**Hand-over note: shut-off valve for a pipe gallery**

The customer runs water, oil and steam lines in pipe galleries and outdoor racks. He needs a flanged steel wedge gate valve with a handwheel, to isolate a section of line for maintenance. It stands fully open or fully shut, and flow may come from either side. We expect to sell 3,000 a year.

**What it fits**
- It goes between two DN150 PN16 pipe flanges, with 280 mm face to face.
- Each flange takes eight M20 bolts on a 240 mm circle, straddling the centre lines. The raised face is 212 mm across.
- With the valve open, nothing may stand more than 750 mm above the pipe's axis.
- Neighbouring lines leave 320 mm across the pipe.
- Two fitters lift it in, so 60 kg is the limit.

**What it must do**
- Hold 16 bar cold, and steam at 10 bar and 300 °C. Outdoor air falls to -40 °C.
- Pass a shell test at 24 bar and a seat test at 17.6 bar.
- Leave an opening at least 125 mm across, with nothing standing in it.
- Shut clockwise, in no more than 40 turns.
- Work against full line pressure with at most 250 N at each of two hands, even when maintenance has been neglected. Operators also heave that hard at the ends of travel, and nothing may be damaged.
- Show from a distance whether it is open or shut, and stay where it is left.
- Last 1,000 cycles in ten years. The stem seal must be renewable, and the closing parts reachable, with the valve left in the line.

The designer's answer:

## What the pressure and the hands ask

The seats' outside diameter sets the load on the gate. At 154 mm and 1.6 MPa it is π/4 × 154² × 1.6 = 29.8 kN. With seat friction of 0.3, moving the wedge takes 8.9 kN. Pressure under a 24 mm stem adds 0.7 kN, and I allow 2 kN for packing drag. I design for 12 kN of stem thrust.

The second case is the operator who heaves. Two hands at 250 N on a 280 mm wheel give 70 N m. Through a Tr 24 x 5 thread at friction 0.15, that is 70,000 / (10.75 × tan 13.1°) = 28 kN. Everything from the wheel to the seats must bear this, pushing and pulling.

## Where the main choices fall

| Choice | Taken | Rejected, and why |
|---|---|---|
| Stem | Rising, thread outside: top at 669 mm above the axis when open | Non-rising: saves 155 mm of height that we have, but puts the thread in steam and hides the gate's position |
| Seat bore | 140 mm, 87% of the port's area | 150 mm: a ring 164 mm outside raises the gate load to 33.8 kN and the stroke by about 10 mm |
| Chamber | Flat, with a bonnet 154 mm along the pipe | Round: to pass the same wedge, the bonnet grows to about 236 mm and hangs over the pipe bolts |
| Stem nut support | Two thrust ball bearings | Plain collar: at friction 0.2 it adds 12 kN × 23 mm × 0.2 = 55 N m, making 92 N m, or 338 N a hand |
| Wheel | 280 mm | 250 mm: a dry thread needs 268 N a hand |
| Stem thread | Tr 24 x 5 | Tr 20 x 4: the heave gives 34 kN, and the stem buckles at 39 kN |

The flat chamber has a price. Its side walls bend, where a round shell would only stretch.

The necks swell towards the end flanges, from 157 mm to 178 mm across, for the sake of hot steam. Tight pipe bolts tilt the flange and bend the neck behind it. At 40 kN a bolt, 10.7 mm of wall would see an estimated 200 MPa, and at 300 °C this steel yields near 150 MPa. The wall there is therefore 17.4 mm. The neck does most of the work of holding the flange straight, so its stress falls at least as fast as its wall grows: to 200 × 10.7 / 17.4 = 123 MPa at most.

## A wedge that finds its own seats

Each face leans 4°. Wear of 0.1 mm on each face lowers the wedge by 0.1 / tan 4° = 1.4 mm, and there is 8.5 mm of room beneath it. The faces are dished to a 14 mm web, so only the outer lands need lapping.

The stem's head lies in a T-slot that is open along the pipe. Line pressure can therefore push the wedge onto the downstream seat without bending the stem. Before it seats, two ribs in the body carry it. Each groove flank has 70 × 5.5 = 385 mm² of straight contact, so pressure on the 140 mm bore gives 24.6 kN / 770 mm² = 32 MPa.

Flats on the stem stop it turning in the slot, and the ribs stop the wedge. A left-hand thread then makes clockwise shut. Its lead angle of 4.2° is below the friction angle, so the gate stays put.

## Stops at both ends of 155 mm

Shut, the wedge stops on its seats. Open, a cone on the stem meets a chamfer under the stuffing box, which also takes pressure off the packing. The wedge's edge is then 7.5 mm above the bore. Take off 1 mm of slot play and 0.7 mm if the gasket squeezes by a third, and 5.8 mm remains.

Taking the stem as 18.5 mm thick over all 383 mm from foot to nut, with pinned ends, it buckles at π² × 205,000 × 5,750 / 383² = 79 kN, against 28 kN.

## Keeping the bonnet tight

Ten M14 bolts at 50 N m give about 18 kN each. The gasket has 5,500 mm², so it sees 33 MPa. The 24 bar test pushes back with about 49 kN, which leaves 24 MPa on average. Heaving the wedge shut lifts the bonnet too: at 16 bar, with a greased thread, 33 + 36 = 69 kN leaves 20 MPa. The rims stay 2 mm apart as drawn, so the gasket takes the whole bolt load. Rubber-bonded fibre sheet gives up at about 250 °C; mica sheet bears the steam.

## Pieces at 3,000 a year

| Piece | Material | Process | What it asks of the shape |
|---|---|---|---|
| Body, bonnet | Cast steel | Sand casting round one core each, then machining | 1° draft, blended corners, 8 mm main walls |
| Gland | Cast steel | Sand casting, sleeve turned | Parting through the ears |
| Wedge | Stainless steel 420 | Lost-wax casting, milling, hardening, grinding | T-slot open at both ends |
| Seat rings (2) | Stainless steel 304 | Turned from tube, welded in, ground | Weld bevel |
| Stem | Stainless steel 420 | Turned from hardened and tempered bar | Thread relief |
| Stem nut | Brass C360 | Turned, hexagon milled | Reliefs beside threads |
| Handwheel | Ductile iron | Sand casting, hub broached | Parting through the rim |
| Wheel nut | Free-cutting steel | Hexagon bar, turned | Chamfers |
| Gasket | Mica sheet | Die cutting | One flat ring |

Bought parts are the 51108 bearings, bonnet bolts and nuts, M10 swing bolts with pins and nuts, 5 mm braided graphite packing, a grease nipple and the wheel nut's set screw.

## Building from the top down

1. Weld the seat rings into the body, then grind and lap them. Lay in the gasket.
2. On the bench, fit the nipple, swing bolts and gland to the bonnet.
3. Put the lower bearing and stem nut into the yoke from below. Add the upper bearing, wheel, wheel nut and set screw.
4. Screw the stem up into its nut, wind the packing round it and fit the gland nuts. Slide the wedge onto the stem's head.
5. Lower these top works into the body with the wedge wound clear of its seats. Tighten the bonnet crosswise.
6. Test, then paint.

The same joint gives access in service. The gland lifts 102 mm for repacking, and removing the bonnet reaches the wedge and seats with the body still in the line.

## Check against the brief

| Target | Verdict |
|---|---|
| 280 mm face to face, PN16 flange pattern | Met: 280 mm; eight 22 mm holes on 240 mm, straddling the centre lines; raised face 212 mm |
| 750 mm above the axis, open | Met: 669 mm |
| 320 mm across | Met: 280 mm |
| 60 kg | Met: 51.5 kg |
| 125 mm clear opening | Met: 140 mm, wedge 5.8 mm clear |
| 40 turns, clockwise to shut | Met: 155 / 5 = 31 |
| 250 N a hand at full pressure | To be tested, above all the packing drag: calculated at 135 N with thread friction 0.2, and 239 N dry at 0.4 |
| Heaving at the stops | To be tested; the T-slot's corner is the worst place, at an estimated 420 MPa, or 540 MPa with a freshly greased thread, against a yield near 700 |
| 24 bar shell test | To be tested: the flat wall sees about 0.5 × 2.4 × 94² / 8² = 166 MPa, against a yield near 235 |
| 17.6 bar seat test, either way | To be tested; both sides are alike |
| 300 °C steam, -40 °C air | To be tested, above all the mica joint's tightness; the necks see an estimated 123 MPa, against a hot yield near 150 |
| Position visible, stays put | Met: the stem stands 9 mm above its nut when shut, 164 mm when open |
| 1,000 cycles in ten years | To be tested |
| Service in the line | Met: the gland lifts 102 mm, and the bonnet comes off upwards with the wedge |

These weak spots remain:
- With pipe bolts at 40 kN each, the necks have only some 27 MPa in hand at 300 °C, so the pipework needs its own supports and the bolts a torque limit. This stays open until the customer agrees to both.
- The flange rim is 280 mm, where some mating flanges have 285 mm. The bolts still line up.
- A freshly greased thread at friction 0.1 turns the same heave into 36 kN, which eats into the T-slot's margin.
- The wedge is solid. One shut hot and left to cool may grip its seats, so opening after cooling belongs in the tests. If it takes more than 250 N a hand, the wedge must be redrawn as a flexible one.
- The stem's thread is open to dust and needs greasing by hand.

design.py (build123d, millimetres) builds the pieces and their assembly, and ends with product, the parts list, where each made piece names the folder of its shop programs. Its other words: bodies: what moves as one, the first standing still; joins: how the copies of a body hold; joints: a tree, each at 0 in the pose drawn; after: joints that move first; holds_by: the pair that keeps a setting, or hand, or load; flexible: thin and springy; stops: copies that meet at the end of a range; couples: gears, screws, belts and cables; order: each copy with the way it comes from, and how far; show: about six seconds of the product at work; stands: false if it is held, hung or bolted down; mounted: what a wall, door or bench holds; comes_out: pulls right out; in_place: wound, tied or threaded where it sits; yearly: how many are made in a year; spec: the ratings, loads, sizes and flows of such a product; lead: screwed in along its way.

FILE: design.py
"""Flanged cast-steel wedge gate valve, DN150 PN16, with rising stem; drawn shut."""
import math

from build123d import *


# End flanges: rim, holes and raised face of GOST 33259 DN150 PN16, which bolt to EN 1092 (rim 285); face to face by GOST 3706
LENGTH, FLANGE_D, FLANGE_T = 280, 280, 20  # 23 with the raised face; EN 1092-1 asks 22
FLANGE_RIDGE = 2.5  # the draft of the cast back adds so much at top and bottom
FACE_D, FACE_H = 212, 3
SCORES, SCORE_DEPTH = (168, 182, 196), 0.5  # rings that grip the gasket
PCD, PIPE_HOLE, PIPE_HOLES = 240, 22, 8
PORT_D, PORT_FLARE = 150, 15
SEAT_D = 140  # beside the chamber the necks leave too little wall round 150, so the bore widens only within the flanges
AXIS = FLANGE_D / 2
FRONT = LENGTH / 2 - FACE_H
BACK = FRONT - FLANGE_T - FLANGE_RIDGE

# Body, from the middle of the bore
DRAFT, EDGE = 1, 0.5  # of cast faces, and the chamfer on turned edges
WALL, INNER_EDGE = 8, 10
MOUTH_X, MOUTH_Z = 30, (125, 155)  # the flat walls thicken inward under the bonnet flange
NECK_D, NECK_BLEND, FLANGE_BLEND, BLEND = 152, 7, 12, 4
NECK_KNEE, NECK_KNEE_D, NECK_END_D = 54, 157, 180  # from the knee the necks swell, to bear the pull of the pipe bolts at 300 C
CHAMBER_X, CHAMBER_Y, CHAMBER_EDGE = 42, 89, 14
BELLY_R, BELLY_X, BELLY_LEAN, KNEE_Z = 94, 36.5, 3.5, 102
SUNK = 0.4  # blends start so far under the faces that they run out on
PAD_W, PAD_Y = 41, 93.5
WEB_T, WEB_TOP, WEB_KNEE, WEB_HOLE, WEB_HOLE_AT = 10, 129, 80, 34, (60, 95)
TOP, TOP_T = 188, 17
COLLAR_X, COLLAR_Y, COLLAR_T = 45, 102, 4.5  # left as cast inside the milled seat of the bolt heads
RIB_W, RIB_Y, RIB_Z, RIB_TIP, RIB_TAPER = 10, 71, (-40, 180), 4, 12  # guide ribs, tapered at the top to lead the wedge in

# Bonnet joint: ISO 4017 M14 bolts of class 8.8 and ISO 4032 nuts, tightened to 50 N m (18 kN each, 33 MPa on the gasket)
OVAL_X, OVAL_Y, OVAL_SIDE, OVAL_CORNER = 77, 133, 106, 22
BOLT_D, BOLT_L, BOLT_HOLE, BOLT_AF, BOLT_HEAD, BOLT_NUT_H = 14, 50, 15.5, 21, 8.8, 12.8
BOLT_X, BOLT_PITCH, BOLT_END_Y = 60, 63, 118
BOLTS = [(x, (k - 1.5) * BOLT_PITCH) for x in (-BOLT_X, BOLT_X) for k in range(4)] + [(0, -BOLT_END_Y), (0, BOLT_END_Y)]
JOINT_GAP = 2  # the rims stay apart, so that the gasket takes all the bolts' load
RECESS, RECESS_R, RECESS_DEPTH, SPIGOT_PLAY = (100, 214), 25, 4, 0.2  # shuts the gasket in and centres the bonnet's spigot
GASKET_T, GASKET_W = 2, 10  # the bolts squeeze it by a third; drawn as cut
SPIGOT_H = JOINT_GAP + RECESS_DEPTH - GASKET_T

# Seats and wedge, from the middle of the bore
LEAN = 4  # of each face
SEAT_X, RING_D, RING_T, POCKET_D, POCKET_DEPTH = 19, 153.9, 11, 154, 4.5
WELD = 2  # bevel on ring and port for the seal weld
WEDGE_D, DISH_D, WEDGE_WEB = 155, 110, 14
WEDGE_TOP, HOOKS_W, HOOKS_T, HOOKS_R = 97, 70, 40, 14
GUIDE_W, GUIDE_Y, GUIDE_SPAN, GUIDE_T, GUIDE_Z = 13, 69.5, 156, 28, (-26, 60)  # grooves, and the ears that they run through
GUIDE_FLARE, GUIDE_LEAD = 2.5, 8  # at both mouths of a groove
SLOT_FLOOR, SLOT_W, SLOT_H, SLOT_NECK, SLOT_R = 77, 37, 10, 20, 2.5  # open along the pipe, so that the wedge floats onto its ribs and seats
STROKE = 155

# Bonnet, from the underside of its flange
BONNET_Z = TOP + JOINT_GAP
BONNET_T = 18.5
NUT_SEAT, NUT_SEAT_D = 16, 28  # spot faces under the nuts, as the flange is cast with draft
DOME_TOP, DOME_EAVE, DOME_CORNER, DOME_EDGE = 75, 43, 38, 26
MARK_W, MARK_TOP = 9, 41  # pad for the founder's mark
BOX_OD, BOX_TOP = 50, 105
BOX_D, BOX_FLOOR, BOX_FOOT, THROAT_D, BACK_SEAT = 34, 73, 65, 25, 2.5  # stuffing box
WINDOW_Y, LEG_T, LEG_W, LEG_TOP, SHELF_T = 37, 8, 47, 246, 10
FIN_T, FIN_Y, FIN_TOP, FIN_BLEND = 10, 63, 266, 8
BOSS_D, BOSS_Z, BOSS_H = 78, 240, 38
LIP_D, LIP_H = 66, 4  # stands up inside the skirt of the wheel's hub, and keeps rain out of the bearings
LIP_TOP = BOSS_Z + BOSS_H + LIP_H
SWING_X, SWING_Z, LUG_R, LUG_GAP, LUG_T, LUG_FOOT = 40, 89, 12, 14, 7.5, 32

# Stem, from its foot: ISO 2904 Tr 24 x 5, left hand
STEM_D, STEM_L, LEAD, STEM_ROOT, THREAD_TIP, FLANK = 24, 437, 5, 18.5, 1.8, 15
HEAD_D, HEAD_H, HEAD_NECK, NECK_H = 32, 9, 18, 12
RELIEF_Z, RELIEF_W, RELIEF_D, LEAD_IN, STEM_TIP = 226, 9, 18, 5, 3
STEM_Z = SLOT_FLOOR
CONE_Z = BONNET_Z + BOX_FOOT + BACK_SEAT - (HEAD_D - THROAT_D) / 2 - STROKE - STEM_Z  # meets the back seat when open

# Stem nut, from the top of its collar, on two ISO 104 thrust bearings 51108
BEARING_D, BEARING_OD, BEARING_H, BEARING_BALL, BEARING_BALLS = 40, 60, 13, 7.1, 19
BOSS_BORE, BEARING_SEAT, LOWER_SINK, UPPER_SINK, END_PLAY = 40.2, 61, 14, 12, 0.4
COLLAR_D, COLLAR_H = 52, 8
NUT_Z = BOSS_Z + LOWER_SINK - BEARING_H
JOURNAL_L = BOSS_H + LIP_H - LOWER_SINK - UPPER_SINK + 2 * BEARING_H + END_PLAY
DRIVE_AF, DRIVE_L, LOCK_D, LOCK_PITCH, NUT_TOP = 36, 15.5, 35, 1.5, 74
NUT_MINOR, NUT_MAJOR, NUT_CLEAR_D, NUT_THREAD_L = 19, 24.5, 26, 45
LOCK_RELIEF_D, LOCK_RELIEF_W, WHEEL_NUT_AF, WHEEL_NUT_H = 32.6, 3, 46, 12
SET_D, SET_L, SET_KEY, TIP_D, TIP_OUT, TIP_IN = 5, 5, 2.5, 2.4, 1.2, 1.1  # locks the wheel nut; its brass tip spares the thread
NUT_GROOVE = (STEM_Z + RELIEF_Z + RELIEF_W + LEAD / 2 - BONNET_Z - NUT_Z - NUT_TOP + NUT_THREAD_L) % LEAD  # meshes with the stem when shut

# DIN 71412 A grease nipple M6 at the back of the boss; a groove in the journal spreads the grease to both bearings
NIPPLE_D, NIPPLE_L, NIPPLE_AF, NIPPLE_HEX, NIPPLE_AT = 6, 5.5, 7, 3, 45
NIPPLE_TAP, GREASE_HOLE, GREASE_W, GREASE_D = 8, 5, 3, 38
GREASE_Z = (BOSS_Z + LOWER_SINK + LIP_TOP - UPPER_SINK) / 2
NIPPLE = Plane((0, 0, GREASE_Z), (0, 0, 1), Vector(1, 0).rotate(Axis.Z, NIPPLE_AT)).offset(BOSS_D / 2)

# Handwheel, from its parting plane
WHEEL_D, RIM_H, RIM_T, LEDGE_W, LEDGE_H = 280, 18, 8, 9, 8
HUB_D, HUB_H, HUB_BELOW = 74, 20, 9
HUB_AF, SKIRT_D, SKIRT_H = 36.2, 67, 3.5  # hexagon that drives the stem nut, and the recess over the boss's lip
SPOKES, SPOKE_W, SPOKE_H, SPOKE_AT = 5, 17, 7.5, 183
FLAT_ARC = 64  # degrees over which the rim has no upper lip

# Gland, from the underside of its ears; GOST 3033 swing bolts on ISO 2341 pins
RINGS, RING_H = 5, 4.2  # packing rings, which the gland has squeezed from 5 high
EAR_R, GLAND_R, GLAND_T, EAR_HOLE = 13.5, 25, 14.5, 11
SLEEVE_D, SLEEVE_L, GLAND_BORE = 33.8, 22.5, 25.2
GLAND_Z = BOX_FLOOR + RINGS * RING_H + SLEEVE_L
SWING_D, SWING_L, EYE_D, EYE_W, SWING_AF, SWING_NUT_H = 10, 60, 18, 12, 16, 8.4
PIN_D, PIN_L, PIN_HEAD_D, PIN_HEAD_H, PIN_HOLE = 8, 35, 14, 3, 8.2
COTTER_D, COTTER_AT = 2, 31.5  # ISO 1234 split pins

UP, DOWN = (Align.CENTER, Align.CENTER, Align.MIN), (Align.CENTER, Align.CENTER, Align.MAX)


def slope(angle):
    return math.tan(math.radians(angle))


def seat_plane(side, out=0):
    """The sealing face on that side (1 or -1), or a plane so far outside it; its z points to the port."""
    return Plane((side * SEAT_X, 0, 0), (0, 1, 0), (side, 0, -slope(LEAN))).offset(out)


def turned(points, axis=Axis.Z):
    """A solid of revolution from its half section, given as (x, z)."""
    with BuildPart() as solid:
        with BuildSketch(Plane.XZ):
            Polygon(*points, align=None)
        revolve(axis=axis)
    return solid.part


def oval(inset=0):
    """Outline of the bonnet joint."""
    corner = (OVAL_X - OVAL_SIDE * slope(DRAFT), OVAL_SIDE)
    with BuildSketch() as outline:
        with BuildLine():
            Polyline((-OVAL_X, 0), (-corner[0], corner[1]))
            ThreePointArc((-corner[0], corner[1]), (0, OVAL_Y), corner)
            Polyline(corner, (OVAL_X, 0))
            mirror(about=Plane.XZ)
        make_face()
        fillet([v for v in outline.vertices() if abs(v.Y) > 1], OVAL_CORNER)
        if inset:
            offset(amount=-inset, kind=Kind.INTERSECTION)
    return outline.sketch


def recess(inset=0):
    """Outline of the recess in the bonnet joint."""
    with BuildSketch() as outline:
        RectangleRounded(*(size - 2 * inset for size in RECESS), RECESS_R - inset)
    return outline.sketch


def near(edges, test):
    """The edges whose two ends and middle all pass the test."""
    return [e for e in edges if all(test(*(e @ t)) for t in (0, 0.5, 1))]


def chamber(wall=0):
    """The flat case that the wedge moves in, which closes in below its knee; less a wall, the room inside it."""
    x, y, r, low, high = CHAMBER_X - wall, CHAMBER_Y - wall, BELLY_R - wall, -BELLY_R - 5, TOP + 5
    seat, waist = SEAT_X + RING_T - POCKET_DEPTH, math.sqrt(r * r - y * y)
    inside = [(seat + low * slope(LEAN), low), (seat + r * slope(LEAN), r), (x, KNEE_Z), (x, MOUTH_Z[0]), (MOUTH_X, MOUTH_Z[1])]
    side = inside if wall else [(BELLY_X + low * slope(BELLY_LEAN), low), (x, (x - BELLY_X) / slope(BELLY_LEAN))]
    with BuildPart() as case:
        with BuildSketch(Plane.XZ):
            with BuildLine():
                FilletPolyline(*side, (side[-1][0], high + 1), radius=20 if wall else 200)
                Polyline((side[-1][0], high + 1), (0, high + 1), (0, low), side[0])
            make_face()
            mirror(about=Plane.YZ)
        extrude(amount=BELLY_R + WALL)
        draft([f for f in case.faces() if abs(f.normal_at().X) > 0.5], Plane.XZ, DRAFT)
        mirror(about=Plane.XZ)
        with BuildSketch(Plane.YZ) as end_view:
            with BuildLine():
                ThreePointArc((-y, waist), (0, -r), (y, waist))
                Polyline((y, waist), (y, high), (-y, high), (-y, waist))
            make_face()
            fillet(end_view.vertices().group_by(Axis.Y)[0], 60)
        extrude(amount=x + 5, both=True, mode=Mode.INTERSECT)
        fillet([e for e in case.edges() if abs(e.center().Y) > 1 and (e @ 0).X * (e @ 1).X > 0 and abs((e @ 0).Z - (e @ 1).Z) > 0.5], INNER_EDGE if wall else CHAMBER_EDGE)
    return case.part


def throat():
    """The blend between the chamber and the neck along +x."""
    x = BELLY_X + NECK_BLEND - SUNK
    r = NECK_D / 2 + (NECK_KNEE_D - NECK_D) / 2 * x / NECK_KNEE - SUNK
    with BuildPart() as part:
        with BuildSketch(Plane.XZ):
            Polygon((0, 0), (r, 0), (r + NECK_BLEND - 1.5, -NECK_BLEND), (r, -2 * NECK_BLEND), (0, -2 * NECK_BLEND), align=None)
            with Locations((r + NECK_BLEND, 0)):
                Circle(NECK_BLEND, mode=Mode.SUBTRACT)
        ring = revolve(axis=Axis.Z, mode=Mode.PRIVATE)
        add(Plane((x, 0, 0), (slope(DRAFT), -1, 0), (1, slope(DRAFT), -slope(BELLY_LEAN))) * ring)
        split(bisect_by=Plane.XZ, keep=Keep.BOTTOM)
        mirror(about=Plane.XZ)
    return part.part


def roof(plane, ridge):
    """All that lies behind two faces which fall away from the plane by the draft, each side of the line ridge."""
    side = Plane(plane.origin, plane.z_dir.cross(Vector(ridge)), ridge)
    with BuildPart() as part:
        with BuildSketch(side):
            tip = side.to_local_coords(plane.origin + plane.z_dir).Y
            Polygon((0, 0), (200, -tip * 200 * slope(DRAFT)), (200, -tip * 400), (-200, -tip * 400), (-200, -tip * 200 * slope(DRAFT)), align=None)
        extrude(amount=400, both=True)
    return part.part


def flange_face():
    """The turned profile of an end flange as (x, radius), from the port to the rim."""
    face = LENGTH / 2
    scores = [p for d in SCORES for p in ((face, d / 2 - SCORE_DEPTH), (face - SCORE_DEPTH, d / 2), (face, d / 2 + SCORE_DEPTH))]
    return [*scores, (face, FACE_D / 2), (FRONT, FACE_D / 2 + FACE_H), (FRONT, AXIS)]


def neck():
    """One neck along +x, with its end flange, whose back is left as cast."""
    with BuildPart() as pipe:
        with BuildSketch(Plane.XZ) as outline:
            Polygon((0, 0), (0, NECK_D / 2), (NECK_KNEE, NECK_KNEE_D / 2), (BACK + 5, NECK_END_D / 2), (BACK + 5, 0), align=None)
            fillet([v for v in outline.vertices() if abs(v.X - NECK_KNEE) < 0.01], 50)
        revolve(axis=Axis.X)
    with BuildPart() as part:
        add(turned([(BACK - 1, 0), (LENGTH / 2, 0), *flange_face(), (BACK - 1, AXIS)], Axis.X))
        add(roof(Plane((BACK, 0, 0), z_dir=(-1, 0, 0)), (0, 0, 1)), mode=Mode.INTERSECT)
        add(pipe.part, rotation=(-90, 0, 0))
        fillet(near(part.edges(), lambda x, y, z: BACK - 1 < x < BACK + 5 and math.hypot(y, z) < NECK_END_D / 2), FLANGE_BLEND)
    return part.part


def web():
    """The pierced web that braces an end flange, with its blends into neck and flange."""
    (x, z), under = WEB_HOLE_AT, TOP - TOP_T
    with BuildPart() as part:
        with BuildSketch(Plane.XZ) as outline:
            Polygon((BELLY_X, 60), (BACK + 5, 60), (BACK + 5, WEB_TOP), (WEB_KNEE, WEB_TOP), (BELLY_X, under), align=None)
            fillet([v for v in outline.vertices() if v.X == WEB_KNEE], 15)
        extrude(amount=WEB_T / 2, both=True, taper=10)
        add(Pos(SUNK, 0, -SUNK) * neck())
        fillet(near(part.edges(), lambda x, y, z: abs(abs(y) - WEB_T / 2) < 0.01 and x > BELLY_X and (x > BACK or z < 100)), BLEND + 1)
        with BuildSketch(Plane.XZ):
            Polygon((x, 60), (BACK + 3, 60), (BACK + 3, under), (0, under), (0, z), (x, z), align=None)
            with Locations(WEB_HOLE_AT):
                Circle(WEB_HOLE / 2, mode=Mode.SUBTRACT)
        extrude(amount=1.5 * WEB_T, both=True, taper=3, mode=Mode.INTERSECT)
    return part.part


def body_outside():
    """The outside of the body, with its stock under the top flange."""
    under = TOP - TOP_T - COLLAR_T
    with BuildPart() as body:
        extrude(Pos(0, 0, TOP) * oval(), -2 * TOP_T)
        add(roof(Plane((0, 0, under), z_dir=(0, 0, -1)), (1, 0, 0)), mode=Mode.INTERSECT)
        add(chamber())
        split(bisect_by=Plane.XY.offset(TOP), keep=Keep.BOTTOM)
        fillet(near(body.edges(), lambda x, y, z: under - 1 < z < under + 3 and CHAMBER_X - 3 < abs(x) < CHAMBER_X + 1 and abs(y) < BELLY_R), BLEND)
        with PolarLocations(0, 2):
            add(neck())
            add(throat())
            add(web())
        with BuildSketch() as pads:
            Polygon((0, 0), (PAD_W / 2 + 6, 0), (PAD_W / 2 + 6, PAD_Y - 6), (PAD_W / 2 - 1, PAD_Y), (0, PAD_Y), align=None)
            fillet(pads.vertices().group_by(Axis.Y)[-1].sort_by(Axis.X)[-1], 4)
            mirror(about=Plane.YZ)
            mirror(about=Plane.XZ)
        extrude(amount=TOP - TOP_T + 1)
    return body.part


def ribs():
    """The two guide ribs, with their feet in the chamber's walls."""
    low, high = RIB_Z
    with BuildPart() as part:
        with BuildSketch(Plane.XY.offset(low)) as outline:
            Polygon((0, RIB_Y), (RIB_W / 2, RIB_Y), (RIB_W / 2, RIB_Y + 9), (RIB_W / 2 + 12, RIB_Y + 18), (0, RIB_Y + 18), align=None)
            fillet([v for v in outline.vertices() if v.X == RIB_W / 2], 1.5)
            mirror(about=Plane.YZ)
            mirror(about=Plane.XZ)
        extrude(amount=high - low)
        with BuildSketch(Plane.XZ):
            Polygon((0, low), (RIB_TIP / 2 + (high - low) * slope(RIB_TAPER), low), (RIB_TIP / 2, high), (0, high), align=None)
            mirror(about=Plane.YZ)
        extrude(amount=BELLY_R, both=True, mode=Mode.INTERSECT)
    return part.part


def body_room():
    """Chamber and ports as cast, with the two guide ribs standing in."""
    face, flare = LENGTH / 2, LENGTH / 2 - PORT_FLARE
    with BuildPart() as room:
        add(chamber(WALL))
        add(turned([(-face, 0), (-face, PORT_D / 2), (-flare, SEAT_D / 2), (flare, SEAT_D / 2), (face, PORT_D / 2), (face, 0)], Axis.X))
        add(ribs(), mode=Mode.SUBTRACT)
    return room.part


def make_body():
    with BuildPart() as body:
        add(body_outside())
        add(body_room(), mode=Mode.SUBTRACT)
        with BuildSketch(Plane.XY.offset(TOP - TOP_T)):
            Rectangle(2 * OVAL_X + 1, 2 * OVAL_Y + 1)
            Rectangle(2 * COLLAR_X, 2 * COLLAR_Y, mode=Mode.SUBTRACT)
        extrude(amount=-COLLAR_T - 1, mode=Mode.SUBTRACT)
        extrude(Pos(0, 0, TOP) * recess(), -RECESS_DEPTH, mode=Mode.SUBTRACT)
        for side in (1, -1):
            with Locations(seat_plane(side, RING_T)):
                Cylinder(POCKET_D / 2, POCKET_DEPTH + 3, align=DOWN, mode=Mode.SUBTRACT)
                Cone(SEAT_D / 2 + WELD, SEAT_D / 2 - WELD, 2 * WELD, align=UP, mode=Mode.SUBTRACT)
            with Locations(Plane.YZ.offset(side * (FRONT - FLANGE_T / 2))):
                with PolarLocations(PCD / 2, PIPE_HOLES, 180 / PIPE_HOLES):
                    Cylinder(PIPE_HOLE / 2, FLANGE_T + 2 * FACE_H, mode=Mode.SUBTRACT)
        with Locations(*[(x, y, TOP) for x, y in BOLTS]):
            Hole(BOLT_HOLE / 2, TOP_T)
    return body.part


def make_seat_ring():
    with BuildPart() as ring:
        Cylinder(RING_D / 2, RING_T, align=UP)
        Hole(SEAT_D / 2)
        chamfer(ring.edges().group_by(Axis.Z)[-1].sort_by(SortBy.RADIUS)[0], WELD)
        chamfer(ring.edges().filter_by(GeomType.CIRCLE).filter_by(lambda e: e.radius > RING_D / 2 - EDGE or e.center().Z < EDGE), EDGE)
    return ring.part


def wedge_blank(stock=0):
    """The wedge as cast, with its ears and T-slot, and that much stock on its sealing lands."""
    foot = (Align.CENTER, Align.MIN)
    with BuildPart() as wedge:
        with BuildSketch(Plane.YZ):
            Circle(WEDGE_D / 2)
        extrude(amount=2 * SEAT_X, both=True)
        for side in (1, -1):
            split(bisect_by=seat_plane(side, stock), keep=Keep.BOTTOM)
        with BuildSketch(Plane.YZ):
            with Locations((0, GUIDE_Z[0])):
                RectangleRounded(GUIDE_SPAN, GUIDE_Z[1] - GUIDE_Z[0], BLEND, align=foot)
        extrude(amount=GUIDE_T / 2, both=True)
        with BuildSketch(Plane.YZ):
            RectangleRounded(HOOKS_W, WEDGE_TOP, HOOKS_R, align=foot)
        extrude(amount=HOOKS_T / 2, both=True)
        with BuildSketch(Plane.YZ):
            with Locations((0, SLOT_FLOOR)):
                RectangleRounded(SLOT_W, SLOT_H, SLOT_R, align=foot)
                Rectangle(SLOT_NECK, WEDGE_TOP, align=foot)
        extrude(amount=2 * SEAT_X, both=True, mode=Mode.SUBTRACT)
        fillet(near(wedge.edges(), lambda x, y, z: abs(math.hypot(y, z) - WEDGE_D / 2) < 0.01 and (abs(abs(y) - HOOKS_W / 2) < 0.01 or abs(z - GUIDE_Z[1]) < 0.01)), BLEND - 1)
        with BuildSketch(*[Plane.YZ.rotated((0, 0, angle)).offset(WEDGE_WEB / 2) for angle in (0, 180)]):
            Circle(DISH_D / 2)
        extrude(amount=2 * SEAT_X, taper=-20, mode=Mode.SUBTRACT)
        fillet(near(wedge.edges(), lambda x, y, z: abs(abs(x) - WEDGE_WEB / 2) < 0.01), 2 * BLEND)
    return wedge.part


def guide_flank():
    """One flank of a guide groove as (x, z), flared at both mouths."""
    (low, high), x = GUIDE_Z, GUIDE_W / 2
    return [(x + GUIDE_FLARE, low - 2 * GUIDE_LEAD), (x + GUIDE_FLARE, low), (x, low + GUIDE_LEAD), (x, high - GUIDE_LEAD), (x + 2 * GUIDE_FLARE, high + GUIDE_LEAD)]


def make_wedge():
    with BuildPart() as wedge:
        add(wedge_blank())
        with BuildSketch(*[Plane.XZ.rotated((0, 0, angle)).offset(GUIDE_Y) for angle in (0, 180)]):
            Polygon(*guide_flank(), *[(-x, z) for x, z in reversed(guide_flank())], align=None)
        extrude(amount=WEDGE_D / 2, mode=Mode.SUBTRACT)
    return wedge.part


def thread_grooves(root, crest, z, turns):
    """The groove of the left-hand trapezoidal thread from radius root out past radius crest, a turn at a time from z."""
    past = crest + math.copysign(0.2, crest - root)
    half = THREAD_TIP / 2 + abs(past - root) * slope(FLANK)
    with BuildPart() as turn:
        with BuildSketch(Plane.XZ):
            Polygon((root, -THREAD_TIP / 2), (past, -half), (past, half), (root, THREAD_TIP / 2), align=None)
        sweep(path=Helix(LEAD, LEAD, root, lefthand=True), is_frenet=True)
    return [Pos(0, 0, z + k * LEAD) * turn.part for k in range(turns)]


def make_stem():
    r, head, start = STEM_D / 2, HEAD_D / 2, RELIEF_Z + RELIEF_W
    with BuildPart() as stem:
        add(turned([(0, 0), (head - 1, 0), (head, 1), (head, CONE_Z), (r, CONE_Z + head - r), (r, RELIEF_Z - LEAD_IN), (RELIEF_D / 2, RELIEF_Z), (RELIEF_D / 2, start),
                    (r, start), (r, STEM_L - STEM_TIP), (r - STEM_TIP, STEM_L), (0, STEM_L)]))
        with Locations((0, HEAD_NECK / 2 + head, HEAD_H), (0, -HEAD_NECK / 2 - head, HEAD_H)):
            Box(HEAD_D, HEAD_D, NECK_H, align=UP, mode=Mode.SUBTRACT)
        for groove in thread_grooves(STEM_ROOT / 2, r, start - LEAD, (STEM_L - start) // LEAD + 3):
            add(groove, mode=Mode.SUBTRACT)
    return stem.part


def make_stem_nut():
    start, drive = NUT_TOP - NUT_THREAD_L, JOURNAL_L + DRIVE_L
    with BuildPart() as nut:
        add(turned([(NUT_CLEAR_D / 2, -COLLAR_H), (COLLAR_D / 2, -COLLAR_H), (COLLAR_D / 2, 0), (BEARING_D / 2, 0), (BEARING_D / 2, drive - EDGE), (BEARING_D / 2 - EDGE, drive), (LOCK_RELIEF_D / 2, drive), (LOCK_RELIEF_D / 2, drive + LOCK_RELIEF_W),
                    (LOCK_D / 2, drive + LOCK_RELIEF_W), (LOCK_D / 2, NUT_TOP - 1), (LOCK_D / 2 - 1, NUT_TOP), (NUT_MINOR / 2, NUT_TOP), (NUT_MINOR / 2, start), (NUT_CLEAR_D / 2, start)]))
        with BuildSketch(Plane.XY.offset(JOURNAL_L)):
            Circle(BEARING_D)
            RegularPolygon(DRIVE_AF / 2, 6, major_radius=False, mode=Mode.SUBTRACT)
        extrude(amount=DRIVE_L, mode=Mode.SUBTRACT)
        with BuildSketch(Plane.XY.offset(GREASE_Z - NUT_Z)):
            Circle(BEARING_D)
            Circle(GREASE_D / 2, mode=Mode.SUBTRACT)
        extrude(amount=GREASE_W / 2, both=True, mode=Mode.SUBTRACT)
        for groove in thread_grooves(NUT_MAJOR / 2, NUT_MINOR / 2, start + NUT_GROOVE - 2 * LEAD, NUT_THREAD_L // LEAD + 3):
            add(groove, mode=Mode.SUBTRACT)
    return nut.part


def dome(wall=0):
    y, low = CHAMBER_Y - wall, -SPIGOT_H - 1 if wall else 1
    with BuildPart() as part:
        with BuildSketch(Plane.YZ) as arch:
            with BuildLine():
                ThreePointArc((-y, DOME_EAVE - wall / 2), (0, DOME_TOP - wall), (y, DOME_EAVE - wall / 2))
                Polyline((y, DOME_EAVE - wall / 2), (y, low), (-y, low), (-y, DOME_EAVE - wall / 2))
            make_face()
            fillet(arch.vertices().group_by(Axis.Y)[-1], DOME_CORNER - wall)
        extrude(amount=CHAMBER_X - wall)
        draft([f for f in part.faces() if abs(f.normal_at().X) < 0.5 and f.center().Z > low + 1], Plane.YZ, DRAFT)
        fillet([e for e in part.faces().sort_by(Axis.X)[-1].edges() if e.center().Z > low + 1], DOME_EDGE - wall)
        mirror(about=Plane.YZ)
    return part.part


def yoke():
    """Two legs of T section, which rise from the stuffing box to the boss."""
    y = WINDOW_Y + LEG_T
    with BuildPart() as part:
        with BuildSketch(Plane.YZ):
            with Locations((0, BOX_TOP - SHELF_T)):
                RectangleRounded(2 * y, LEG_TOP - BOX_TOP + SHELF_T, 10, align=(Align.CENTER, Align.MIN))
        extrude(amount=LEG_W / 2, taper=DRAFT)
        fillet(part.faces().sort_by(Axis.X)[-1].edges(), 2)
        with BuildSketch(Plane.YZ) as fin:
            with Locations((0, BONNET_T)):
                Rectangle(2 * FIN_Y, FIN_TOP - BONNET_T, align=(Align.CENTER, Align.MIN))
            fillet(fin.vertices().group_by(Axis.Y)[-1], 22)
        extrude(amount=FIN_T / 2, taper=5)
        flank = part.faces().filter_by(Plane.YZ).sort_by(Axis.X)[1]
        fillet(flank.inner_wires()[0].edges(), BLEND)
        fillet([e for e in flank.outer_wire().edges() if e.center().Z > BONNET_T + 1], 2)
        mirror(about=Plane.YZ)
    return part.part


def flare():
    """The blend at the foot of the ribs, which follows the arch of the dome."""
    rise, x, z = DOME_TOP - DOME_EAVE, FIN_T / 2 + FIN_BLEND - SUNK, DOME_TOP + FIN_BLEND - SUNK
    with BuildPart() as part:
        with BuildSketch(Plane.XZ):
            Polygon((0, DOME_TOP - 3), (x, DOME_TOP - 3), (x, z), (0, z), align=None)
            with Locations((x, z)):
                Circle(FIN_BLEND, mode=Mode.SUBTRACT)
        revolve(axis=Axis((0, 0, DOME_TOP - (CHAMBER_Y ** 2 + rise ** 2) / (2 * rise)), (1, 0, 0)))
        with BuildSketch(Plane.YZ):
            Rectangle(2 * FIN_Y - 2, BOX_TOP, align=(Align.CENTER, Align.MIN))
        extrude(amount=x + 1, taper=10, mode=Mode.INTERSECT)
        mirror(about=Plane.YZ)
    return part.part


def lug():
    """One of the four lugs that carry the swing bolts."""
    with BuildPart() as part:
        with BuildSketch(Plane.XZ.offset(LUG_GAP / 2)):
            with BuildLine():
                tip = CenterArc((SWING_X, SWING_Z), LUG_R, -80, 160)
                Polyline(tip @ 1, (BOX_D / 2, BOX_TOP - 1), (BOX_D / 2, BOX_FOOT), (LUG_FOOT, BOX_FOOT), (LUG_FOOT, SWING_Z - LUG_R - 1.5), tip @ 0)
            make_face()
        extrude(amount=LUG_T)
        draft(part.faces().filter_by(Plane.XZ), Plane.YZ.offset(BOX_OD / 2), DRAFT)
    return part.part


def bonnet_outside():
    with BuildPart() as bonnet:
        extrude(oval(), 2 * BONNET_T)
        add(roof(Plane.XY.offset(BONNET_T), (0, 1, 0)), mode=Mode.INTERSECT)
        add(dome())
        fillet(near(bonnet.edges(), lambda x, y, z: BONNET_T - 1 < z < BONNET_T + 0.01 and abs(x) < CHAMBER_X + 1 and abs(y) < CHAMBER_Y + 1), BLEND)
        with BuildSketch(Plane.YZ):
            with Locations((-CHAMBER_Y - EDGE, BONNET_T)):
                Rectangle(WALL, MARK_TOP - BONNET_T, align=Align.MIN)
        extrude(amount=MARK_W / 2, both=True, taper=2 * DRAFT)
        add(yoke())
        add(flare())
        with Locations((0, 0, BOX_FOOT)):
            Cylinder(BOX_OD / 2, BOX_TOP - BOX_FOOT + 1, align=UP)
        with Locations((0, 0, BOSS_Z - 1)):
            Cylinder(BOSS_D / 2, BOSS_H + 1, align=UP)
        with BuildSketch(Plane.YZ):
            with Locations((0, BOX_TOP)):
                RectangleRounded(2 * WINDOW_Y, BOSS_Z - BOX_TOP, 5, align=(Align.CENTER, Align.MIN))
        extrude(amount=BOSS_D, both=True, taper=-DRAFT, mode=Mode.SUBTRACT)
        fillet(near(bonnet.edges(), lambda x, y, z: abs(math.hypot(x, y) - BOSS_D / 2) < 0.01 and LEG_TOP - 2.5 < z < FIN_TOP + 1), BLEND - 1)
        with PolarLocations(0, 2):
            add(lug())
            add(lug().mirror(Plane.XZ))
    return bonnet.part


def bonnet_room():
    with BuildPart() as room:
        add(dome(WALL))
        with Locations((0, 0, BOX_FOOT)):
            Cone(BOX_OD / 2 - 5, BOX_OD / 2 + 5, 10, align=UP, mode=Mode.SUBTRACT)
    return room.part


def make_bonnet():
    throat = THROAT_D / 2
    with BuildPart() as bonnet:
        add(bonnet_outside())
        extrude(recess(SPIGOT_PLAY), -SPIGOT_H)
        with Locations((0, 0, LIP_TOP)):
            Cylinder(LIP_D / 2, LIP_H, align=DOWN)
        chamfer(bonnet.edges().sort_by(Axis.Z)[-1], EDGE)
        add(bonnet_room(), mode=Mode.SUBTRACT)
        add(turned([(0, BOX_FOOT), (throat + BACK_SEAT, BOX_FOOT), (throat, BOX_FOOT + BACK_SEAT), (throat, BOX_FLOOR), (BOX_D / 2, BOX_FLOOR), (BOX_D / 2, BOX_TOP + 1), (0, BOX_TOP + 1)]), mode=Mode.SUBTRACT)
        for end, sink in ((Plane.XY.offset(LIP_TOP), UPPER_SINK), (Plane(origin=(0, 0, BOSS_Z), z_dir=(0, 0, -1)), LOWER_SINK)):
            with Locations(end):
                CounterBoreHole(BOSS_BORE / 2, BEARING_SEAT / 2, sink, BOSS_H - LOWER_SINK)
        with Locations(NIPPLE):
            CounterBoreHole(GREASE_HOLE / 2, NIPPLE_D / 2, NIPPLE_TAP, BOSS_D / 2)
        with Locations(*[(x, y, BONNET_T) for x, y in BOLTS]):
            CounterBoreHole(BOLT_HOLE / 2, NUT_SEAT_D / 2, BONNET_T - NUT_SEAT, BONNET_T)
        with Locations((SWING_X, 0, SWING_Z), (-SWING_X, 0, SWING_Z)):
            Cylinder(PIN_HOLE / 2, PIN_L, rotation=(90, 0, 0), mode=Mode.SUBTRACT)
    return bonnet.part


def make_gasket():
    with BuildPart() as gasket:
        with BuildSketch():
            add(recess(EDGE))
            add(recess(EDGE + GASKET_W), mode=Mode.SUBTRACT)
        extrude(amount=GASKET_T)
    return gasket.part


def gland_plate(stock=0):
    """The plate with its two ears, drafted both ways from its middle."""
    lean = math.asin((GLAND_R - EAR_R) / SWING_X)
    with BuildPart() as plate:
        with BuildSketch(Plane.XY.offset(GLAND_T / 2)) as outline:
            Polygon((0, 0), (GLAND_R / math.sin(lean), 0), (0, GLAND_R / math.cos(lean)), align=None)
            mirror(about=Plane.XZ)
            mirror(about=Plane.YZ)
            fillet([v for v in outline.vertices() if abs(v.X) < 1], GLAND_R)
            fillet([v for v in outline.vertices() if abs(v.Y) < 1], EAR_R)
        extrude(outline.sketch, GLAND_T / 2 + stock, taper=2)
        extrude(outline.sketch, -GLAND_T / 2, taper=2)
    return plate.part


def make_gland():
    with BuildPart() as gland:
        add(gland_plate())
        Cylinder(SLEEVE_D / 2, SLEEVE_L, align=DOWN)
        Hole(GLAND_BORE / 2)
        chamfer(gland.faces().sort_by(Axis.Z)[0].edges(), EDGE)
        with Locations((SWING_X, 0), (-SWING_X, 0)):
            Hole(EAR_HOLE / 2)
    return gland.part


def wheel_blank(stock=0):
    """The wheel as cast, with that much stock on both ends of the hub."""
    r, inner, lean = WHEEL_D / 2, WHEEL_D / 2 - RIM_T - LEDGE_W, slope(12)
    with BuildPart() as wheel:
        with BuildSketch(Plane.XZ) as rim:
            Polygon((r, 0), (r - RIM_H / 2 * lean, RIM_H / 2), (r - RIM_T + 1, RIM_H / 2), (r - RIM_T, LEDGE_H / 2), (inner + 1, LEDGE_H / 2), (inner, 0), align=None)
            fillet([v for v in rim.vertices() if v.Y > 0], 1.5)
            mirror(about=Plane.XZ)
        revolve(axis=Axis.Z)
        with BuildSketch(Plane.XY.offset(LEDGE_H / 2 + 0.5)):
            Polygon((0, 0), *[Vector(WHEEL_D, 0).rotate(Axis.Z, SPOKE_AT + a) for a in (0, FLAT_ARC)], align=None)
        extrude(amount=RIM_H / 2, taper=-35, mode=Mode.SUBTRACT)
        add(turned([(0, -HUB_BELOW - stock), (HUB_D / 2 - (HUB_BELOW + stock) * slope(6), -HUB_BELOW - stock), (HUB_D / 2, 0),
                    (HUB_D / 2 - (HUB_H - HUB_BELOW + stock) * slope(6), HUB_H - HUB_BELOW + stock), (0, HUB_H - HUB_BELOW + stock)]))
        with BuildSketch(*[Plane.YZ.rotated((0, 0, SPOKE_AT + k * 360 / SPOKES)) for k in range(SPOKES)]) as spoke:
            Polygon((SPOKE_W / 2, 0), (SPOKE_W / 2 - 3, SPOKE_H / 2), (3 - SPOKE_W / 2, SPOKE_H / 2), (-SPOKE_W / 2, 0), align=None)
            fillet(spoke.vertices().group_by(Axis.Y)[-1], 3)
            mirror(about=Plane.XZ)
        extrude(amount=r - RIM_T + 1)
        roots = near(wheel.edges(), lambda x, y, z: abs(math.hypot(x, y) - HUB_D / 2) < 1 and abs(z) < SPOKE_H / 2 + 0.01)
        fillet([e for e in roots if abs(e.center().Z) > 0.01], BLEND - 1)
    return wheel.part


def make_handwheel():
    with BuildPart() as wheel:
        add(wheel_blank())
        with BuildSketch():
            RegularPolygon(HUB_AF / 2, 6, major_radius=False)
        extrude(amount=HUB_H, both=True, mode=Mode.SUBTRACT)
        with Locations((0, 0, -HUB_BELOW)):
            Cylinder(SKIRT_D / 2, SKIRT_H, align=UP, mode=Mode.SUBTRACT)
    return wheel.part


def hexagon(af, height, bore=0):
    """A nut or bolt head with its corners chamfered at 30 degrees."""
    r, drop = af * 0.6, af * 0.1 * slope(30)
    with BuildPart() as nut:
        with BuildSketch():
            RegularPolygon(af / 2, 6, major_radius=False)
        extrude(amount=height)
        add(turned([(bore / 2, 0), (af / 2, 0), (r, drop), (r, height - drop), (af / 2, height), (bore / 2, height)]), mode=Mode.INTERSECT)
    return nut.part


def make_wheel_nut():
    with BuildPart() as nut:
        add(hexagon(WHEEL_NUT_AF, WHEEL_NUT_H, LOCK_D))
        with Locations(Plane(origin=(0, WHEEL_NUT_AF / 2, WHEEL_NUT_H / 2), z_dir=(0, 1, 0))):
            Hole(SET_D / 2, 2 * SET_L)
    return nut.part


def make_screw_tip():
    with BuildPart() as tip:
        Cylinder(TIP_D / 2, TIP_OUT + TIP_IN, align=UP)
        chamfer(tip.edges().sort_by(Axis.Z)[0], 0.2)
    return tip.part


def make_set_screw():
    with BuildPart() as screw:
        with Locations((0, 0, TIP_OUT)):
            Cylinder(SET_D / 2, SET_L - TIP_OUT, align=UP)
        chamfer(screw.edges().filter_by(GeomType.CIRCLE), EDGE)
        add(make_screw_tip(), mode=Mode.SUBTRACT)
        with BuildSketch(Plane.XY.offset(SET_L)):
            RegularPolygon(SET_KEY / 2, 6, major_radius=False)
        extrude(amount=-2, mode=Mode.SUBTRACT)
    return screw.part


def make_grease_nipple():
    head = [(0, 0), (3, 0), (2.45, 1.4), (2.45, 2.8), (3.25, 3.8), (3.25, 4.9), (1.6, 7.5), (1, 7.5), (1, 7), (0, 7)]
    with BuildPart() as nipple:
        Cylinder(NIPPLE_D / 2, NIPPLE_L, align=DOWN)
        chamfer(nipple.edges().group_by(Axis.Z)[0], 0.6)
        with BuildSketch():
            RegularPolygon(NIPPLE_AF / 2, 6, major_radius=False, rotation=30)
        extrude(amount=NIPPLE_HEX)
        with Locations((0, 0, NIPPLE_HEX)):
            add(turned(head))
            Cylinder(1.25, NIPPLE_L + NIPPLE_HEX, align=DOWN, mode=Mode.SUBTRACT)
        with Locations((0, 0, NIPPLE_HEX + 6.6)):
            Sphere(0.9)
    return nipple.part


def make_bonnet_bolt():
    with BuildPart() as bolt:
        Cylinder(BOLT_D / 2, BOLT_L, align=DOWN)
        chamfer(bolt.edges().sort_by(Axis.Z)[0], 0.6)
        add(hexagon(BOLT_AF, BOLT_HEAD))
    return bolt.part


def make_bonnet_nut():
    return hexagon(BOLT_AF, BOLT_NUT_H, BOLT_D)


def make_gland_nut():
    return hexagon(SWING_AF, SWING_NUT_H, SWING_D)


def make_swing_bolt():
    with BuildPart() as bolt:
        Cylinder(SWING_D / 2, SWING_L, align=UP)
        chamfer(bolt.edges().sort_by(Axis.Z)[-1], 0.8)
        Cylinder(EYE_D / 2, EYE_W, rotation=(90, 0, 0))
        Cylinder(PIN_HOLE / 2, EYE_W, rotation=(90, 0, 0), mode=Mode.SUBTRACT)
    return bolt.part


def make_hinge_pin():
    with BuildPart() as pin:
        add(turned([(0, -PIN_L), (PIN_D / 2 - 0.8, -PIN_L), (PIN_D / 2, 2 - PIN_L), (PIN_D / 2, 0), (PIN_HEAD_D / 2, 0), (PIN_HEAD_D / 2, PIN_HEAD_H - 1), (PIN_HEAD_D / 2 - 1, PIN_HEAD_H), (0, PIN_HEAD_H)]))
        with Locations((0, 0, -COTTER_AT)):
            Cylinder(COTTER_D / 2, 2 * PIN_D, rotation=(90, 0, 0), mode=Mode.SUBTRACT)
    return pin.part


def make_split_pin():
    """Drawn as fitted, about the middle of the hinge pin: eye above, legs bent apart below."""
    wire, mouth = 0.7, PIN_D / 2 + 0.2
    with BuildPart() as pin:
        with BuildSketch(Plane.XZ):
            with Locations((0, mouth + 1.8)):
                Circle(1.8)
                Circle(1.8 - wire, mode=Mode.SUBTRACT)
            Rectangle(2 * wire, 2 * mouth + 1)
            for side in (1, -1):
                with Locations((0, -mouth)):
                    Rectangle(wire, 7, rotation=side * 60, align=(Align.CENTER, Align.MAX))
        extrude(amount=wire, both=True)
    return pin.part


def make_packing_ring():
    with BuildPart() as ring:
        Cylinder(BOX_D / 2, RING_H, align=UP)
        Hole(STEM_D / 2)
    return ring.part


def bearing_washer(bore, outside):
    with BuildPart() as washer:
        Cylinder(outside / 2, (BEARING_H - 0.55 * BEARING_BALL) / 2, align=UP)
        Hole(bore / 2)
        fillet(washer.edges().group_by(Axis.Z)[0], 0.6)
        with Locations((0, 0, BEARING_H / 2 + 0.02 * BEARING_BALL - 0.02)):
            Torus((BEARING_D + BEARING_OD) / 4, 0.52 * BEARING_BALL, mode=Mode.SUBTRACT)
    return washer.part


def make_housing_washer():
    return bearing_washer(BEARING_D + 2, BEARING_OD)


def make_ball_cage():
    r = (BEARING_D + BEARING_OD) / 4
    with BuildPart() as cage:
        Cylinder(r + 0.58 * BEARING_BALL, 0.35 * BEARING_BALL)
        Hole(r - 0.58 * BEARING_BALL)
        with PolarLocations(r, BEARING_BALLS):
            Sphere(BEARING_BALL / 2)
    return Pos(0, 0, BEARING_H / 2) * cage.part


def make_shaft_washer():
    return Location((0, 0, BEARING_H), (180, 0, 0)) * bearing_washer(BEARING_D, BEARING_OD - 0.2)

BASE = AXIS + BONNET_Z  # heights above the floor
COLLAR = BASE + NUT_Z
UPPER_RACE = BASE + LIP_TOP - UPPER_SINK
HUB = COLLAR + JOURNAL_L - SKIRT_H
FORK = LUG_GAP / 2 + LUG_T

if __name__ == "__main__":
    ring, bolt, nut, packing = make_seat_ring(), make_bonnet_bolt(), make_bonnet_nut(), make_packing_ring()
    swing, pin, cotter, gland_nut = make_swing_bolt(), make_hinge_pin(), make_split_pin(), make_gland_nut()
    housing, cage, washer = make_housing_washer(), make_ball_cage(), make_shaft_washer()
    ears, flip = (-SWING_X, SWING_X), Rot(180, 0, 0)
    bearings = (Pos(0, 0, COLLAR + BEARING_H) * flip, Pos(0, 0, UPPER_RACE))
    lock = Location((0, LOCK_D / 2, HUB + HUB_H + WHEEL_NUT_H / 2), (-90, 0, 0))
    assembly = Compound(children=[
        Pos(0, 0, AXIS) * make_body(),  # Body-1
        *[Pos(0, 0, AXIS) * seat_plane(side).location * ring for side in (-1, 1)],  # Seat ring
        Pos(0, 0, AXIS) * make_wedge(),  # Wedge-1
        Pos(0, 0, AXIS + STEM_Z) * make_stem(),  # Stem-1
        Pos(0, 0, AXIS + TOP - RECESS_DEPTH) * make_gasket(),  # Gasket-1
        Pos(0, 0, BASE) * make_bonnet(),  # Bonnet-1
        *[Pos(x, y, AXIS + TOP - TOP_T) * flip * bolt for x, y in BOLTS],  # Bonnet bolt
        *[Pos(x, y, BASE + NUT_SEAT) * nut for x, y in BOLTS],  # Bonnet nut
        *[Pos(0, 0, BASE + BOX_FLOOR + k * RING_H) * packing for k in range(RINGS)],  # Packing ring
        Pos(0, 0, BASE + GLAND_Z) * make_gland(),  # Gland-1
        *[Pos(x, 0, BASE + SWING_Z) * swing for x in ears],  # Swing bolt
        *[Location((x, -FORK, BASE + SWING_Z), (90, 0, 0)) * pin for x in ears],  # Hinge pin
        *[Pos(x, COTTER_AT - FORK, BASE + SWING_Z) * cotter for x in ears],  # Split pin
        *[Pos(x, 0, BASE + GLAND_Z + GLAND_T) * gland_nut for x in ears],  # Gland nut
        Pos(0, 0, COLLAR) * make_stem_nut(),  # Stem nut-1
        *[place * housing for place in bearings],  # Housing washer
        *[place * cage for place in bearings],  # Ball cage
        *[place * washer for place in bearings],  # Shaft washer
        Pos(0, 0, HUB + HUB_BELOW) * make_handwheel(),  # Handwheel-1
        Pos(0, 0, HUB + HUB_H) * make_wheel_nut(),  # Wheel nut-1
        lock * make_set_screw(),  # Set screw-1
        lock * make_screw_tip(),  # Screw tip-1
        Pos(0, 0, BASE) * NIPPLE.location * make_grease_nipple(),  # Grease nipple-1
    ])


def copies(piece, count):
    return [f"{piece}-{k + 1}" for k in range(count)]


PAINT = "#62666e paint"  # sprayed over the whole valve, fasteners too, once it is tested; listed piece by piece
BEARING = {"bought": "thrust ball bearing 51108, 40 x 60 x 13", "material": "bearing steel 100Cr6", "finish": "ground steel"}
LOCK = f"set screw with brass tip M{SET_D} x {SET_L}, socket {SET_KEY}"
TURN = 360 * STROKE / LEAD
GLAND_LIFT = NUT_Z - COLLAR_H - GLAND_Z - GLAND_T
SWING_PITCH, SWING_IN, SWING_OUT = 1.5, 23, 168  # freed of the gland, a bolt swings from the stem to the dome
NUTS_OFF = {f"gland nut {k}": 360 * (SWING_Z + SWING_L - GLAND_Z - GLAND_T) / SWING_PITCH for k in (1, 2)}
TOP_DOWN, BOTTOM_UP = {"from": [0, 0, 1]}, {"from": [0, 0, -1]}

product = {
    "name": "Flanged steel wedge gate valve DN150 PN16",
    "yearly": 3000,
    "pieces": {
        "Body": {"folder": "body", "material": "cast steel", "finish": PAINT},  # 25L to GOST 977, normalised and tempered, for -40 to 425 C; bonnet and gland alike
        "Seat ring": {"folder": "seat_ring", "material": "stainless steel 304", "finish": "stainless steel"},
        "Wedge": {"folder": "wedge", "material": "stainless steel 420", "finish": "stainless steel"},  # the casting grade 20Kh13L
        "Stem": {"folder": "stem", "material": "stainless steel 420", "finish": "stainless steel"},  # bar bought hardened and tempered
        "Gasket": {"folder": "gasket", "material": "mica sheet", "finish": "black"},
        "Bonnet": {"folder": "bonnet", "material": "cast steel", "finish": PAINT},
        "Gland": {"folder": "gland", "material": "cast steel", "finish": PAINT},
        "Stem nut": {"folder": "stem_nut", "material": "brass C360", "finish": "brass",
                     "threads": [{"male": True, "d": LOCK_D, "pitch": LOCK_PITCH, "from": [0, 0, NUT_TOP], "to": [0, 0, JOURNAL_L + DRIVE_L + LOCK_RELIEF_W]}]},
        "Handwheel": {"folder": "handwheel", "material": "ductile iron", "finish": PAINT},
        "Wheel nut": {"folder": "wheel_nut", "material": "free-cutting steel 11SMnPb30", "finish": PAINT,
                      "threads": [{"male": False, "d": LOCK_D, "pitch": LOCK_PITCH, "from": [0, 0, 0], "to": [0, 0, WHEEL_NUT_H]}]},
        "Set screw": {"bought": LOCK, "material": "steel, 45H", "finish": PAINT, "grams": 0.35,
                      "threads": [{"male": True, "d": SET_D, "pitch": 0.8, "from": [0, 0, TIP_OUT], "to": [0, 0, SET_L]}]},
        "Screw tip": {"bought": LOCK, "material": "brass", "finish": "brass", "grams": 0.09},
        "Grease nipple": {"bought": f"grease nipple M{NIPPLE_D}, DIN 71412 A, straight", "material": "zinc steel", "finish": "zinc steel", "grams": 3.1,
                          "threads": [{"male": True, "d": NIPPLE_D, "pitch": 1, "from": [0, 0, -NIPPLE_L], "to": [0, 0, 0]}]},
        "Bonnet bolt": {"bought": f"ISO4017 M{BOLT_D}x{BOLT_L}", "finish": PAINT},
        "Bonnet nut": {"bought": f"ISO4032 M{BOLT_D}", "finish": PAINT},
        "Gland nut": {"bought": f"ISO4032 M{SWING_D}", "finish": PAINT},
        "Swing bolt": {"bought": f"swing bolt GOST 3033 M{SWING_D} x {SWING_L}", "material": "steel C45", "finish": PAINT, "grams": 48,
                       "threads": [{"male": True, "d": SWING_D, "pitch": SWING_PITCH, "from": [0, 0, SWING_L], "to": [0, 0, EYE_D * 0.75]}]},
        "Hinge pin": {"bought": "clevis pin ISO2341 B 8 x 35, 2 mm cross hole, zinc-plated", "material": "free-cutting steel", "finish": PAINT, "grams": 17},
        "Split pin": {"bought": "opened split pin ISO1234 2 x 16, in 8 mm pin, zinc-plated steel", "material": "mild steel", "finish": PAINT, "grams": 0.4,
                      "flexible": True},  # soft wire that goes in straight and is then bent open
        "Packing ring": {"bought": "braided graphite packing cord 5 x 5, cut to a ring 24 x 34", "material": "graphite", "finish": "black", "grams": 3},
        "Housing washer": {**BEARING, "grams": 44},
        "Ball cage": {**BEARING, "grams": 30},
        "Shaft washer": {**BEARING, "grams": 46},
    },
    "bodies": {"frame": ["Body-1"], "wheel": ["Handwheel-1", "Stem nut-1", "Wheel nut-1", "Set screw-1", "Screw tip-1", *copies("Shaft washer", 2)], "gate": ["Stem-1", "Wedge-1"],
               "gland": ["Gland-1"], **{f"{piece.lower()} {k}": [f"{piece}-{k}"] for piece in ("Ball cage", "Swing bolt", "Gland nut") for k in (1, 2)}},
    "joins": [[ring, "Body-1", "weld"] for ring in copies("Seat ring", 2)],  # TIG seal welds in V-grooves, made from the ports; the seats are ground and lapped afterwards
    "joints": [
        {"name": "wheel", "type": "hinge", "on": "frame", "moves": "wheel", "at": [0, 0, HUB], "axis": [0, 0, 1], "range": [0, TURN], "holds_by": ["Stem-1", "Stem nut-1"]},
        {"name": "lift", "type": "slide", "on": "frame", "moves": "gate", "at": [0, 0, AXIS], "axis": [0, 0, 1], "range": [0, STROKE]},
        *[{"name": cage, "type": "hinge", "on": "frame", "moves": cage, "at": [0, 0, COLLAR], "axis": [0, 0, 1]} for cage in ("ball cage 1", "ball cage 2")],
        {"name": "gland", "type": "slide", "on": "frame", "moves": "gland", "at": [0, 0, BASE + GLAND_Z], "axis": [0, 0, 1], "range": [0, GLAND_LIFT], "after": NUTS_OFF, "holds_by": "hand"},
        *[joint for k, side in ((1, -1), (2, 1)) for joint in (
            {"name": f"swing bolt {k}", "type": "hinge", "on": "frame", "moves": f"swing bolt {k}", "at": [side * SWING_X, 0, BASE + SWING_Z], "axis": [0, side, 0],
             "range": [-SWING_IN, SWING_OUT], "after": {**NUTS_OFF, "gland": GLAND_LIFT}, "holds_by": "hand"},
            {"name": f"gland nut {k}", "type": "screw", "on": f"swing bolt {k}", "moves": f"gland nut {k}", "at": [side * SWING_X, 0, BASE + GLAND_Z], "axis": [0, 0, 1],
             "pitch": SWING_PITCH, "range": [0, NUTS_OFF[f"gland nut {k}"]], "comes_out": True})],
    ],
    "couples": [{"follows": "lift", "drive": "wheel", "ratio": LEAD / 360, "between": ["Stem-1", "Stem nut-1"], "left": True}],
    "stops": [{"joint": "lift", "at": 0, "between": ["Wedge-1", "Seat ring-1"]}, {"joint": "lift", "at": STROKE, "between": ["Stem-1", "Bonnet-1"]},
              {"joint": "gland", "at": 0, "between": ["Gland-1", f"Packing ring-{RINGS}"]}, {"joint": "gland", "at": GLAND_LIFT, "between": ["Gland-1", "Stem nut-1"]}],
    "order": [
        {"put": ["Body-1"]},
        *[{"put": [ring], "path": [[-side * 10, 0, 10 * slope(LEAN)], [0, 0, TOP + RING_D]]} for ring, side in zip(copies("Seat ring", 2), (-1, 1))],
        {"put": ["Gasket-1"], **TOP_DOWN, "travel": 20},
        {"group": "top works", "steps": [
            {"put": ["Bonnet-1"]},
            {"put": ["Grease nipple-1"], "from": list(NIPPLE.z_dir), "travel": 10},
            {"put": copies("Swing bolt", 2), **TOP_DOWN, "travel": 40},
            {"put": copies("Hinge pin", 2), "from": [0, -1, 0], "travel": 45},
            {"put": copies("Split pin", 2), **TOP_DOWN, "travel": 20},
            {"put": ["Gland-1"], "path": [[0, 0, 60], [120, 0, 0]]},
            {"put": ["Housing washer-1", "Ball cage-1", "Shaft washer-1"], "path": [[0, 0, -30], [90, 0, 0]]},  # both bearings packed with grease
            {"put": ["Stem nut-1"], "path": [[0, 0, -NUT_TOP - 1], [90, 0, 0]]},
            {"put": ["Housing washer-2", "Ball cage-2", "Shaft washer-2"], **TOP_DOWN, "travel": 60},
            {"put": ["Handwheel-1"], **TOP_DOWN, "travel": 45},
            {"put": ["Wheel nut-1"], **TOP_DOWN, "travel": 20},
            {"put": ["Set screw-1", "Screw tip-1"], "from": [0, 1, 0], "travel": 10},
            {"put": ["Stem-1"], **BOTTOM_UP, "travel": 330, "lead": -LEAD, "at": [0, 0, AXIS]},
            *[{"put": [ring], "in_place": "wound"} for ring in copies("Packing ring", RINGS)],  # round the plain shank, joints staggered, while the gland is held up
            {"put": copies("Gland nut", 2), **TOP_DOWN, "travel": 25},
            {"put": ["Wedge-1"], "from": [1, 0, 0], "travel": 60},
        ]},
        {"put": ["@top works"], **TOP_DOWN, "travel": 280},  # the wedge is wound clear of its seats until the bolts are tight
        *[{"put": [bolt], "path": [[0, 0, -BOLT_L - 2], [0, math.copysign(AXIS, y), 0]]} for bolt, (x, y) in sorted(zip(copies("Bonnet bolt", len(BOLTS)), BOLTS), key=lambda b: abs(b[1][1]))],
        *[{"put": [nut], "path": [[0, 0, 25], [2 * x, 0 if x else y, 0]]} for nut, (x, y) in zip(copies("Bonnet nut", len(BOLTS)), BOLTS)],
    ],
    "stands": False, "mounted": ["Body-1"],
    "spec": {
        "size": [LENGTH, FLANGE_D, AXIS + STEM_Z + STEM_L], "grams": 51500, "celsius": [-40, 70],  # of the air round it
        "mates": [["Body-1", "PN16 flange 150", [side * LENGTH / 2, 0, AXIS], [side, 0, 0]] for side in (-1, 1)],
        "flows": [{"of": "water", "bar": 16, "in": [5 - LENGTH / 2, 0, AXIS], "out": [LENGTH / 2 - 5, 0, AXIS], "open": {"wheel": TURN}, "shut": {"wheel": 0}, "bore": SEAT_D}],
        "loads": [{"in": "Body-1", "bar": 16}, {"in": "Bonnet-1", "bar": 16}, {"joint": "wheel", "newton_metres": 70},
                  {"on": "Handwheel-1", "newtons": 400, "way": [0, 0, -1], "at": [0, WHEEL_D / 2 - RIM_T / 2, HUB + HUB_BELOW + RIM_H / 2]}],
        "work": [{"drive": "wheel", "by": "arm", "out": "lift", "travel": STROKE, "newtons": 12000}],
    },
    "show": [{"move": {"wheel": TURN}, "seconds": 3.5}, {"move": {"wheel": 0}, "seconds": 3.5}],
}
